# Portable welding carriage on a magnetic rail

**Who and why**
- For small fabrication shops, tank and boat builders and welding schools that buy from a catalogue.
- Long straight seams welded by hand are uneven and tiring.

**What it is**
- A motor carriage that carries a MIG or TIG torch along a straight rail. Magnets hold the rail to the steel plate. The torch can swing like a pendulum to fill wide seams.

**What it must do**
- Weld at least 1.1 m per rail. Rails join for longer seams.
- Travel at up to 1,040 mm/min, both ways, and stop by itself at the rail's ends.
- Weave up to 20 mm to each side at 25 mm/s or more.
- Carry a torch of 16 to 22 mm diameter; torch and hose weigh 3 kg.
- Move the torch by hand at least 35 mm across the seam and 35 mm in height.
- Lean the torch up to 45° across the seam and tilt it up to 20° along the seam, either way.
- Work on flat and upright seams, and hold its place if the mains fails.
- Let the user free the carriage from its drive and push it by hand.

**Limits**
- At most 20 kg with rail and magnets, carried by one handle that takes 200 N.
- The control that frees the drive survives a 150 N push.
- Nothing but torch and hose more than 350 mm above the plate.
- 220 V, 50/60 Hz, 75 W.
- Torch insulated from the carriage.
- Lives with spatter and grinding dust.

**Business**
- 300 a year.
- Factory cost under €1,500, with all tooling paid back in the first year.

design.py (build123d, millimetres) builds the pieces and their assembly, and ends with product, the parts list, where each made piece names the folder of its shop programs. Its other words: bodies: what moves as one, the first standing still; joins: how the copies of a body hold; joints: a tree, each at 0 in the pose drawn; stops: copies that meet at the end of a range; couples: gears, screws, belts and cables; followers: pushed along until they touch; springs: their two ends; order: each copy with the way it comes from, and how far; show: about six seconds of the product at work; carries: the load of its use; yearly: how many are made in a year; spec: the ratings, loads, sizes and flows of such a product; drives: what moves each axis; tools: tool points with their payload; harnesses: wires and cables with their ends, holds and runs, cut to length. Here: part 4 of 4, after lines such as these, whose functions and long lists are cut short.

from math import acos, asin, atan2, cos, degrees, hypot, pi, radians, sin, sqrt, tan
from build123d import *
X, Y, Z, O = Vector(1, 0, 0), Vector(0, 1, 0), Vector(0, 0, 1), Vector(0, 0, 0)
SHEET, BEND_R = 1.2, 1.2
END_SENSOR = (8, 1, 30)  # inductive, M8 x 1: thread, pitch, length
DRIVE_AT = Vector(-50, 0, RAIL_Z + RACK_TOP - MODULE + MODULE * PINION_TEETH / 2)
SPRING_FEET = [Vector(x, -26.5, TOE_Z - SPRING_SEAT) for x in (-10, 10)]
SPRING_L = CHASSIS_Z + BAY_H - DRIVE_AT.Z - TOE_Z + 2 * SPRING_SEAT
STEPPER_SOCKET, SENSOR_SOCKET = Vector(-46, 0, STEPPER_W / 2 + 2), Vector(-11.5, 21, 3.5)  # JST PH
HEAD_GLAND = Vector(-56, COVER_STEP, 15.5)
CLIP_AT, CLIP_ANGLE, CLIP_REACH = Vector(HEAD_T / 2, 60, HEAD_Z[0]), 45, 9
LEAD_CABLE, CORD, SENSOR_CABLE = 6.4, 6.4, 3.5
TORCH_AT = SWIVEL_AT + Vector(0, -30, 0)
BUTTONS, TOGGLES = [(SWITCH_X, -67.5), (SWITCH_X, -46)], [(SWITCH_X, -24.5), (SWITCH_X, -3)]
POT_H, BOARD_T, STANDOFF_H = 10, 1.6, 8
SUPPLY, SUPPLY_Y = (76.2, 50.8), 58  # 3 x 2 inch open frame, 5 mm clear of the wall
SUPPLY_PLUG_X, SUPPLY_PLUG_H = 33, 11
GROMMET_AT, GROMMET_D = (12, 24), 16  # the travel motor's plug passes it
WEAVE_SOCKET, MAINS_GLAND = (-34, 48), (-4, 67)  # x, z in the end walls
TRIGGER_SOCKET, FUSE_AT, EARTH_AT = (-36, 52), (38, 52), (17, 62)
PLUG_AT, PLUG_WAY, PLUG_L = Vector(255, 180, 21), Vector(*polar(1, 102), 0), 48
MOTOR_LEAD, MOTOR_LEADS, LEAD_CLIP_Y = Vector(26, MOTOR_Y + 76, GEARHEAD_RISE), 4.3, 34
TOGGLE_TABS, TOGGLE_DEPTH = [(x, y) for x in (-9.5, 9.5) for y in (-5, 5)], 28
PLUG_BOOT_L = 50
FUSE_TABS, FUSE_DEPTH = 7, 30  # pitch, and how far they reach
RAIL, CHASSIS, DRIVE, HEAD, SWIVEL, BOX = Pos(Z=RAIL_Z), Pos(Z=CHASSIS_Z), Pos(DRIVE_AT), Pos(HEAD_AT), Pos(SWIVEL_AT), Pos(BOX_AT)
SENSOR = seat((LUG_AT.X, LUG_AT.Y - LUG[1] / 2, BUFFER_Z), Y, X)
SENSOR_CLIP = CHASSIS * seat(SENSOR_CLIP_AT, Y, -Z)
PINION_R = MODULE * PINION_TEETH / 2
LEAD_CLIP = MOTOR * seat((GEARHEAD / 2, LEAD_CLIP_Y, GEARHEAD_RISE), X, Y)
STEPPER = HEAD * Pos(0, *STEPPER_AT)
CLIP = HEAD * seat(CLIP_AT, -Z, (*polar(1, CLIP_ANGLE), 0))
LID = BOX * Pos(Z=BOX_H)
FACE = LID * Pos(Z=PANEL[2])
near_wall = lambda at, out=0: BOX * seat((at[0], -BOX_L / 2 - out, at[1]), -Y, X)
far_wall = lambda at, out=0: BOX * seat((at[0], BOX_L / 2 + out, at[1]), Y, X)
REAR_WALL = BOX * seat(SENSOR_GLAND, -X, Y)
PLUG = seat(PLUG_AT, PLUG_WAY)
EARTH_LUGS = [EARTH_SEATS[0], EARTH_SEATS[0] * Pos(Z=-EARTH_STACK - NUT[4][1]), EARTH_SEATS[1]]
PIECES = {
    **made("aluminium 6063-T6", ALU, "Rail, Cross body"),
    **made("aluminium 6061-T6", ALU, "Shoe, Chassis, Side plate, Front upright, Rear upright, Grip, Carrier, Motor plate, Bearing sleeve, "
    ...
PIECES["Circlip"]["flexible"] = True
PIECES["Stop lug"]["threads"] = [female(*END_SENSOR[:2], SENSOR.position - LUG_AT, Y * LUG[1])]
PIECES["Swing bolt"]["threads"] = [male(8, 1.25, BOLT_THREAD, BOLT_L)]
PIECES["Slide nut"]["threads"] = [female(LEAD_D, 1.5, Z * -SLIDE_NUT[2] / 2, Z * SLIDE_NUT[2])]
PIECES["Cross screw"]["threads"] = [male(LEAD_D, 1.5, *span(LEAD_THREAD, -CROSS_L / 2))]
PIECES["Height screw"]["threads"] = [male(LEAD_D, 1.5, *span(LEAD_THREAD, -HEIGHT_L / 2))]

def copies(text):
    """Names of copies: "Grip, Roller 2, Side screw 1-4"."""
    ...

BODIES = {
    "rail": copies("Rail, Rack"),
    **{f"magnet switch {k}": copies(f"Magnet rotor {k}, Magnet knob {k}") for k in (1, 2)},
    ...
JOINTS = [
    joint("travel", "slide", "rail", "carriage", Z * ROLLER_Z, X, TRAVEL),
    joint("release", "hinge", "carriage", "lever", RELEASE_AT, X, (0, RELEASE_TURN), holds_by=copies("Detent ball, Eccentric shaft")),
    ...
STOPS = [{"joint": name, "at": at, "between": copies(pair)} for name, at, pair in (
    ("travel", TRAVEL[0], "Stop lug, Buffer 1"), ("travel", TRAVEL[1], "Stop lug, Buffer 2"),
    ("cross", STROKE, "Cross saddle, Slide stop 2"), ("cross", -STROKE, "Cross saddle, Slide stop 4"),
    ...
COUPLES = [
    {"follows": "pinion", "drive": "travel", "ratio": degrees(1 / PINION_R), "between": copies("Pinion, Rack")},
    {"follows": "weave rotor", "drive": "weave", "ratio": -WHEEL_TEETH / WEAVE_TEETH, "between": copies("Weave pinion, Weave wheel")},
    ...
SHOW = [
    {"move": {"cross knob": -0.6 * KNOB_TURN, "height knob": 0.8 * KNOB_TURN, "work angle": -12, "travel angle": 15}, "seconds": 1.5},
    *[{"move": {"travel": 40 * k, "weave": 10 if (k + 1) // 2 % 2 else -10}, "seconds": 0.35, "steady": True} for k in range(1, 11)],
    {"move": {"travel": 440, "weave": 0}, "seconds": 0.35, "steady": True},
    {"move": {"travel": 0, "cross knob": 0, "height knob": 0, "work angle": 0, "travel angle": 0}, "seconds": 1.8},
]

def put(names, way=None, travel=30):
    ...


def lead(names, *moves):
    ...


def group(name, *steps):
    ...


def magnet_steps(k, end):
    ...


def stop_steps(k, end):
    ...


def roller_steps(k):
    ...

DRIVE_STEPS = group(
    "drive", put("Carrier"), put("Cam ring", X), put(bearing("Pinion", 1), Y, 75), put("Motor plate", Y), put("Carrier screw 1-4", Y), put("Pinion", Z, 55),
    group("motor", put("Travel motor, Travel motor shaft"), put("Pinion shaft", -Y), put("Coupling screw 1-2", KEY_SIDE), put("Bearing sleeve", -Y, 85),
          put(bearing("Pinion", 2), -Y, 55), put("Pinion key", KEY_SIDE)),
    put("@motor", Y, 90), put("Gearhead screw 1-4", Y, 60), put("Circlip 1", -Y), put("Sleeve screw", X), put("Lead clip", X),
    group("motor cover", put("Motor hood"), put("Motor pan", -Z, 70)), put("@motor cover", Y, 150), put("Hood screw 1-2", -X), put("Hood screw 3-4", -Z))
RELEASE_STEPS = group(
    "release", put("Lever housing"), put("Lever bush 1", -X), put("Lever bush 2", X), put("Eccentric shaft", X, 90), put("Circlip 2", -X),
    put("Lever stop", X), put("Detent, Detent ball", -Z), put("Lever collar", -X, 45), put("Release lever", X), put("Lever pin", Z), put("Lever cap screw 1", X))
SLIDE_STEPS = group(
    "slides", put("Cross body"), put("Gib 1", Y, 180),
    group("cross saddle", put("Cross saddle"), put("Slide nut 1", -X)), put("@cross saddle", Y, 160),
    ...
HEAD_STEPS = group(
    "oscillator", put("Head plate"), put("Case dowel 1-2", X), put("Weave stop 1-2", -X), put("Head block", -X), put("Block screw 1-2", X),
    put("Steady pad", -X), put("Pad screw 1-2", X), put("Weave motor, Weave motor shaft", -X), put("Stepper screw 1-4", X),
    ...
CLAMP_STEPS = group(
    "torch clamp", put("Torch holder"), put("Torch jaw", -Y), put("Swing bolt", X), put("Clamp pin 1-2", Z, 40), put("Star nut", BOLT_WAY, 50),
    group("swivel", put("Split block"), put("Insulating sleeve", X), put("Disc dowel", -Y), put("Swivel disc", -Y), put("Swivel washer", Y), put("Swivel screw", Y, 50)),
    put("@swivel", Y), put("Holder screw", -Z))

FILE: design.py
BOX_STEPS = group(
    "box", put("Box shell"), put("Clinch nut 1-4", -Z, 10), put("Standoff 1-8", -Z), put("Socket wall", -Y), put("Mains wall", Y), put("Earth stud 1", Y),
    put("Data plate", X), put("Grommet", Z), lead("Power supply", Z * 4, Y * -20, Z * 90), put("Board screw 5-8", Z, 90),
    put("Weave socket", Y), put("Socket nut 1", -Y), put("Trigger socket", -Y), put("Dust cap", Y),
    put("Socket nut 2", Y, 12), put("Mains gland", Y), put("Gland nut 2", -Y), put("Fuse holder", Y), put("Fuse nut", -Y),
    put("Sensor gland", -X), put("Gland nut 3", X), put("Lock washer 4", -Y, 13))
PANEL_STEPS = group(
    "panel", put("Panel"), put("Earth stud 2", Z), put("Short pane 1-4, Long pane 1-2", -Z), put("Lock washer 5", -Z), put("Lock washer 3", -Z), put("Earth nut 3", -Z),
    put("Stop button, Stop cap", Z), put("Start button, Start cap", Z), put("Switch nut 1-2", -Z),
    put("Direction switch, Mains switch", -Z), put("Switch nut 3-4", Z), put("Grey boot, Blue boot", Z),
    group("display", put("Display board"), put("Potentiometer 1-7", Z)), put("@display", -Z), put("Potentiometer nut 1-7", Z), put("Dial 1-7", Z))
ORDER = [
    put("Rail"), put("Rack", Z), put("Rack screw 1-7", -Z), *magnet_steps(1, -X), *magnet_steps(2, X),
    group("key", put("Joining key"), put("Key screw 1-3", Z)), put("@key", X, 70),
    *[group(f"yoke {k}", put(f"Roller yoke {k}"), *roller_steps(2 * k - 1), *roller_steps(2 * k)) for k in (1, 2)],
    put("@yoke 1", X, 790), put("@yoke 2", -X, 640),
    group("tractor", put("Chassis"), put("Mesh spring 1-2", -Z, 60), DRIVE_STEPS, put("@drive", -Z, 70), put("Carrier pivot", X, 80),
          RELEASE_STEPS, put("@release", X), put("Housing screw", Z, 40),
          put("Stop lug", -Z), put("Lug screw 1-2", -Z), put("End sensor", Y), put("Sensor nut", Y), put("Sensor clip", Y), put("Clip screw 2", Y),
          put("Rear upright", Z, 60), put("Upright screw 3-4", -X), put("Front upright", X, 14), put("Upright screw 1-2", X),
          put("Grip", Z), put("Grip screw 1", -X), put("Grip screw 2", X), put("Side plate", -Y), put("Side screw 1-4", -Y)),
    put("@tractor", Z, 40), put("Yoke screw 1-4", -Z), *stop_steps(1, -X), *stop_steps(2, X),
    SLIDE_STEPS, put("@slides", Z, 180), put("Bracket screw 1-4", -X, 40),
    HEAD_STEPS, put("@oscillator", -Y), put("Head lever", Z, 17), put("Lever cap screw 2", Z, 10), CLAMP_STEPS, put("@torch clamp", X, 45),
    BOX_STEPS, lead("@box", Z * 20, Y * 60, Z * 120), put("Box screw 1-4", Z),
    put("Main board", Z, 90), put("Board screw 1-4", Z, 90), put("Mains plug, Plug insert", Z), put("Plug screw", -PLUG_WAY),
    *[put(f"{name} {k}", -Y, 13) for k in (1, 2) for name in ("Lock washer", "Earth nut")],
    PANEL_STEPS, put("@panel", Z, 60), put("Panel screw 1-4", Z), put("Lead plug, Plug boot", -Y, 15),
]


# ---------------------------------------------------------------- wiring

PANEL_NETS = "+5V GND MOSI SCK LOAD MUX_A MUX_B MUX_C POT FWD REV +24V STOP COIL".split()
SWITCH_NETS = "COIL STOP STOP +24V REV GND FWD".split()
MOTOR_NETS = "M1 M2 VDRIVE BRAKE +5VS GND ENC_A ENC_B".split()
WEAVE_NETS = "B2 B1 A1 A2 VDRIVE HOLD +5VS GND HOME GND".split()  # the last is the screen
SENSOR_NETS = "+24VS END GND".split()
TRIGGER_NETS = "TRIG1 TRIG2".split()


def points(place, *spots):
    return [list((place * Pos(*spot)).position) for spot in spots]


def end(copy, by, place, at, out, row=None, **more):
    return {"on": copies(copy)[0], "by": by, "at": points(place, at)[0], "out": list(out), **({"row": list(row)} if row else {}), **more}


def hold(by, place, at, along):
    return {"by": by, "at": points(place, at)[0], "along": list(along)}


def socket(board, ref):
    return {"board": f"{board} board-1", "ref": ref}


def wires(nets, a, b, kinds, amps):
    return [[net, f"{a}.{k}", f"{b}.{k}", kind, load] for k, (net, kind, load) in enumerate(zip(nets, kinds, amps), 1)]


def gauge(size, colours):
    return [f"{size} {colour}" for colour in colours.split()]


def mains_tabs(x):
    """Insulated crimp terminals on a pair of the mains switch's tabs."""
    return end("Mains switch", "spade 4.8", LID * Pos(*TOGGLES[1]), (x, 0, -TOGGLE_DEPTH), -Z, Y, pitch=10)


def earth(stud, lug, out):
    return end(f"Earth stud {stud}", "ring M4", EARTH_LUGS[lug], O, out, -EARTH_LUGS[lug].z_axis.direction)


def cord_coil():
    turns = [(x + a * cos(radians(t)), y + b * sin(radians(t))) for x, y, a, b in CORD_LOOPS for t in range(45, 361, 45)] + CORD_TAIL
    return [[round(x), round(y), round(CORD + 4 * CORD * (1 - k / len(turns)))] for k, (x, y) in enumerate(turns)]


CORD_LOOPS = [(175, 245, 68, 76), (168, 250, 62, 72), (175, 235, 82, 88), (165, 255, 55, 58),  # centre, half axes
              (160, 300, 68, 135), (150, 315, 62, 115), (160, 295, 76, 145), (148, 320, 64, 125)]
CORD_TAIL = [(255, 370), (262, 425), (220, 455), (175, 425), (160, 350), (175, 300), (220, 305),
             (265, 360), (288, 430), (250, 475), (195, 440), (150, 330), (95, 245)]
LIVE, NEUTRAL, EARTH = gauge("0.75 mm2", "brown blue green-yellow")
WEAVE_COLOURS, WEAVE_AMPS = "blue red black green orange violet brown white yellow grey", [1] * 4 + [0.15] * 2 + [0.03] * 3 + [0]
CLIP_WAY = -CLIP.x_axis.direction

# Mains 220 V, 0.5 A: plug, gland, fuse T2 A, two-pole switch, power supply; earth to the box and on to the panel.
# Mains wires run in pairs in one sleeve, so that one that comes off stays with the other; GND is earthed at a screw of the main board.
# +24V, 2.7 A from the power supply, fused at 2.5 A; +5V, 1 A from the main board's converter; +24VS and +5VS, 0.2 A, feed the sensors.
# VDRIVE is +24V behind the run relay. Start latches that relay; Stop or a loss of mains drops it, which cuts both motors,
# opens the torch trigger and closes both brakes.
# The direction switch at its centre is the ordinary stop: the controller ends the arc and centres the torch.
# So it does when the end sensor sees a rail stop, or its cable "End sensor lead" breaks; the carriage then only runs back.
# Travel motor (limited to 1.15 A): DRV8871 bridge; its brake (0.2 A): Q1; its encoder: two controller inputs; all on "Travel motor leads".
# Weave stepper (1 A a phase): A4988; its brake (0.15 A): Q3; home sensor: a controller input; all on "Weave socket" and "Oscillator lead".
# Stop, Start and the direction switch: "Panel switches", then "Panel link". Torch trigger: relay K2, "Trigger socket".
HARNESSES = [
    {"name": "Mains cord", "after": "Mains plug-1",
     "ends": {"plug": end("Mains plug", "mould", PLUG, Z * PLUG_L, PLUG_WAY),  # screw terminals and a cord grip inside the plug
              "strip": {**hold("strip", BOX, (MAINS_GLAND[0], 63, 56), Vector(0, -0.8, -0.6)), "body": "carriage"},  # clear of the display board
              "earth": earth(1, 0, Vector(-0.6, 0, -0.8)),
              "fuse": end("Fuse holder", "spade 4.8", far_wall(FUSE_AT), Z * -FUSE_DEPTH, -Y, X, pitch=FUSE_TABS),
              "switch": mains_tabs(TOGGLE_TABS[-1][0])},
     "holds": {"gland": hold("Mains gland-1", far_wall(MAINS_GLAND), Z * 12, -Y), "fork": {"at": points(BOX, (-4, 30, 42))[0], "along": list(-Y)}},
     "runs": [["plug", 5608, *cord_coil(), [25, 229, 14], [-12, 222, 84], [-25, 215, 165], [-31, 190, 217], "gland", 41.5, "strip"],
              ["strip", 120, *points(BOX, (-10, 44, 46), (-18, 54, 42), (-4, 74, 42)), "earth"],
              {"via": ["strip", 38, "fork"], "cover": "sleeve"},
              {"via": ["fork", 70, *points(BOX, (12, 28, 52)), "fuse"], "cover": "sleeve"},
              {"via": ["fork", 55, *points(BOX, (-17, 9, 34)), "switch"], "cover": "sleeve"}],
     "cables": [{"kind": "3x0.75 rubber flex cable", "d": CORD, "from": "plug", "to": "strip",
                 "cores": [["L", "1", "1", "brown", 0.5], ["N", "2", "2", "blue", 0.5], ["PE", "3", "3", "green-yellow", 0]]}],
     "wires": [["L", "strip.1", "fuse.1", LIVE, 0.5], ["L1", "fuse.2", "switch.1", LIVE, 0.5], ["N", "strip.2", "switch.2", NEUTRAL, 0.5],
               ["PE", "strip.3", "earth.1", EARTH]]},
    {"name": "Supply input", "after": "Mains plug-1",
     "ends": {"switch": mains_tabs(TOGGLE_TABS[0][0]), "supply": end("Power supply", "JST VH 3", BOX, (-SUPPLY_PLUG_X, SUPPLY_Y, STANDOFF_H + SUPPLY_PLUG_H), Z, Y)},
     "runs": [{"via": ["switch", 100, *points(BOX, (-43, 10, 34), (-33, 42, 48)), "supply"], "cover": "sleeve"}],
     "wires": [["L2", "switch.1", "supply.1", LIVE, 0.5], ["N2", "switch.2", "supply.3", NEUTRAL, 0.5]]},
    {"name": "Panel earth", "after": "Earth nut-1",
     "ends": {"box": earth(1, 1, -Z), "panel": earth(2, 2, -Y)},
     "runs": [["box", 150, *points(BOX, (15, 70, 41), (-2, 30, 58), (-14, -18, 64)), "panel"]],
     "wires": [["PE", "box.1", "panel.1", EARTH]]},
    {"name": "Supply output", "after": "Board screw-1",
     "ends": {"supply": end("Power supply", "JST VH 4", BOX, (SUPPLY_PLUG_X, SUPPLY_Y, STANDOFF_H + SUPPLY_PLUG_H), Z, Y), "board": socket("Main", "J1")},
     "runs": [{"via": ["supply", 100, *points(BOX, (32, 38, 39), (6, 8, 40)), "board"], "cover": "sleeve"}],
     "wires": [["VIN", "supply.1", "board.1", "AWG20 red", 2.2], ["GND", "supply.4", "board.2", "AWG20 black", 2.2]]},
    {"name": "Travel motor leads", "after": "Lead clip-1",
     "ends": {"motor": end("Travel motor", "lead", DRIVE, MOTOR_LEAD, X, Y, pitch=1.6), "board": {**socket("Main", "J2"), "after": "Board screw-1"}},
     "holds": {"clip": hold("Lead clip-1", LEAD_CLIP, Z * (MOTOR_LEADS / 2 + 1), -Y)},
     "runs": [{"via": ["motor", 50, "clip", 125, *points(BOX * Pos(*GROMMET_AT), (5, 4, -22), (0, 0, 0), (2, -6, 30)), "board"], "cover": "braid"}],
     "wires": wires(MOTOR_NETS, "motor", "board", gauge("AWG24", "red black") + gauge("AWG26", "orange violet brown blue yellow white"),
                    [1.15, 1.15, 0.2, 0.2] + [0.03] * 4)},
    {"name": "Weave socket", "after": "Board screw-1",
     "ends": {"socket": end("Weave socket", "solder", near_wall(WEAVE_SOCKET, -SHEET), Z * -7.5, Y, X, pitch=1.6), "board": socket("Main", "J3")},
     "runs": [["socket", 60, "board"]],
     "wires": wires(WEAVE_NETS, "socket", "board", gauge("AWG24", WEAVE_COLOURS), WEAVE_AMPS)},
    {"name": "End sensor lead", "after": "Board screw-1",
     "ends": {"sensor": end("End sensor", "mould", SENSOR, Z * END_SENSOR[2], Y), "board": {**socket("Main", "J7"), "fitted_in_place": True}},
     "holds": {"clip": hold("Sensor clip-1", SENSOR_CLIP, (0, CLIP_REACH, SENSOR_CABLE / 2 + 1), Z), "gland": hold("Sensor gland-1", REAR_WALL, Z * 12, X)},
     "runs": [["sensor", 80, [-102, 72, 84], "clip", 98, [-118, 52, 182], "gland", 90, *points(BOX, (-34, -14, 34)), "board"]],
     "cables": [{"kind": "3x0.14 sensor cable", "d": SENSOR_CABLE, "from": "sensor", "to": "board",
                 "cores": [[net, str(k), str(k), colour, 0.02] for k, (net, colour) in enumerate(zip(SENSOR_NETS, ("brown", "black", "blue")), 1)]}]},
    {"name": "Trigger socket", "after": "Board screw-1",
     "ends": {"socket": end("Trigger socket", "solder", far_wall(TRIGGER_SOCKET, -SHEET), Z * -7.5, -Y, X, pitch=6), "board": socket("Main", "J4")},
     "runs": [{"via": ["socket", 105, *points(BOX, (-49, 62, 42), (-50, 32, 26), (-36, 10, 30)), "board"], "cover": "sleeve"}],
     "wires": wires(TRIGGER_NETS, "socket", "board", gauge("AWG22", "white grey"), [1, 1])},
    {"name": "Panel link", "after": "Board screw-1",
     "ends": {"main": socket("Main", "J5"), "display": socket("Display", "J1")},
     "runs": [{"via": ["main", 115, *points(BOX, (38, -28, 46), (18, -8, 38)), "display"], "cover": "ties"}],
     "wires": wires(PANEL_NETS, "main", "display", gauge("AWG26", "red black brown orange yellow green blue violet grey white pink red orange yellow"),
                    [0.25, 0.25] + [0.03] * 12)},

    {"name": "Panel switches", "after": "Dial-1",
     "ends": {"board": socket("Display", "J2"),
              **{name.lower(): end(f"{name} button", "solder", FACE, (*at, -20), -Z, X, pitch=6) for name, at in zip(("Stop", "Start"), BUTTONS)},
              "way": end("Direction switch", "solder", LID, (*TOGGLES[0], -TOGGLE_DEPTH), -Z, X, pitch=TOGGLE_TABS[-1][0])},
     "holds": {"fork": {"at": points(BOX, (-14, -50, 46))[0], "along": list(-X)}},
     "runs": [["board", 25, "fork"], ["fork", 35, "stop"], ["fork", 30, "start"], ["fork", 40, "way"]],
     "wires": [[net, f"board.{k}", to, f"AWG26 {colour}", 0.03] for k, (net, to, colour) in enumerate(zip(
         SWITCH_NETS, "start.1 start.2 stop.1 stop.2 way.1 way.2 way.3".split(), "yellow orange orange red pink black white".split()), 1)]},
    {"name": "Oscillator lead", "after": "Long post-1",
     "ends": {"plug": end("Weave socket", "GX16-10", near_wall(WEAVE_SOCKET, -SHEET), Z * PLUG_BOOT_L, -Y, drawn="Plug boot-1", fitted_in_place=True),
              "strip": {**hold("strip", HEAD, HEAD_GLAND - Y * 9, -Y), "body": "head"},
              "motor": end("Weave motor", "JST PH 6", STEPPER, STEPPER_SOCKET, Z, Y),
              "sensor": end("Home sensor", "JST PH 3", HEAD, SENSOR_SOCKET, Z, Y)},
     "holds": {"clip": hold("Cable clip-1", CLIP, (0, CLIP_REACH, LEAD_CABLE / 2 + 1), CLIP_WAY), "gland": hold("Head gland-1", HEAD, HEAD_GLAND + Y * 12, -Y)},
     "runs": [["plug", 520, [-54, -118, 208], [-32, -148, 190], [15, -180, 176], [70, -186, 169], [110, -146, 165], [102, -95, 164], [60, -74, 166],
               [-13, -90, 162], [-63, -105, 140], "clip", 145, *points(HEAD, (-26, 38, -48), (-54, 42, -24), (-56, 39, 5)), "gland", 21, "strip"],
              ["strip", 90, *points(HEAD, (-60, -30, 17), (-40, -32, 21), (-26, -27, 17)), "motor"],  # long enough to plug with the cover drawn back
              ["strip", 95, *points(HEAD, (-44, -16, 18), (-22, -10, 17), (-14, 12, 17)), "sensor"]],
     "cables": [{"kind": "9x0.14 screened flexible cable", "d": LEAD_CABLE, "from": "plug", "to": "strip",
                 "cores": [[net, str(k), str(k), colour, amps] for k, (net, colour, amps) in enumerate(zip(WEAVE_NETS, WEAVE_COLOURS.split(), WEAVE_AMPS), 1)]}],
     "wires": [[net, f"strip.{k}", f"motor.{k}" if k < 7 else f"sensor.{k - 6}", kind, amps]
               for k, (net, kind, amps) in enumerate(zip(WEAVE_NETS[:-1], gauge("0.14 mm2", WEAVE_COLOURS), WEAVE_AMPS), 1)]},
]

product = {
    "name": "Magnetic rail welding carriage",
    "yearly": 300,
    "pieces": PIECES,
    "bodies": BODIES,
    "joins": [[a, b, how] for these, those, how in (
        ("Motor pan", "Motor hood", "weld"), ("Head cover cap 1-2", "Head cover", "weld"), ("Socket wall, Mains wall", "Box shell", "weld"),  # TIG, ground flush
        ("Carrier pivot", "Chassis", "press"), ("Lever bush 1-2", "Lever housing", "press"), ("Lever stop, Lever pin", "Eccentric shaft", "press"),
        ("Slide stop 1-4", "Cross body", "press"), ("Stem pin 1", "Cross screw", "press"), ("Stem pin 2", "Height screw", "press"),
        ("Case dowel 1-2, Weave stop 1-2", "Head plate", "press"), ("Shaft seal", "Gear case", "press"), ("Clamp pin 1-2", "Torch holder", "press"),
        ("Standoff 1-8, Clinch nut 1-4", "Box shell", "press"), ("Earth stud 1", "Mains wall", "press"), ("Earth stud 2", "Panel", "press"),
        ("Data plate", "Box shell", "glue"), ("Short pane 1-4, Long pane 1-2", "Panel", "glue"), ("Potentiometer 1-7", "Display board", "solder"),
        ("Cam ring", "Carrier", "press"), ("Disc dowel", "Split block", "press"), ("Insulating sleeve", "Weave shaft", "glue"), ("Lead clip", "Travel motor", "glue"),
        *[(f"Dial {k}", f"Potentiometer {k}", "press") for k in range(1, 8)],
        *[(f"Roller bearing outer {2 * k - 1}-{2 * k}", f"Roller {k}", "press") for k in (1, 2, 3, 4)],
    ) for a in copies(these) for b in copies(those)],
    "joints": JOINTS,
    "stops": STOPS,
    "couples": COUPLES,
    "followers": [{"joint": "carrier", "between": copies("Cam ring, Eccentric shaft"), "toward": 1},
                  {"joint": "detent", "between": copies("Detent ball, Eccentric shaft"), "toward": -1}],
    "springs": [{"copy": f"Mesh spring-{k}", "from": ["carrier", list(DRIVE_AT + foot)], "to": ["carriage", list(DRIVE_AT + foot + Z * SPRING_L)]}
                for k, foot in enumerate(SPRING_FEET, 1)],
    "drives": [
        {"joint": "travel", "by": copies("Travel motor, Travel motor shaft"), "rated": 5500 / PINION_R, "peak": 8250 / PINION_R, "speed": 1040 / 60, "brake": True},
        {"joint": "weave", "by": copies("Weave motor, Weave motor shaft"), "rated": 4, "peak": 5, "speed": 12, "brake": True},
    ],
    "tools": [{"on": "Torch holder-1", "at": list(TORCH_AT), "payload_kg": 3}],
    "harnesses": HARNESSES,
    "order": ORDER,
    "show": SHOW,
    "carries": [{"on": copies("Torch holder"), "newtons": 30}],
    "spec": {"grams": 16600, "volts": 220, "watts": 75, "loads": [{"on": "Grip-1", "newtons": 200, "way": list(Z)}, {"joint": "release", "newtons": 150}]},
}
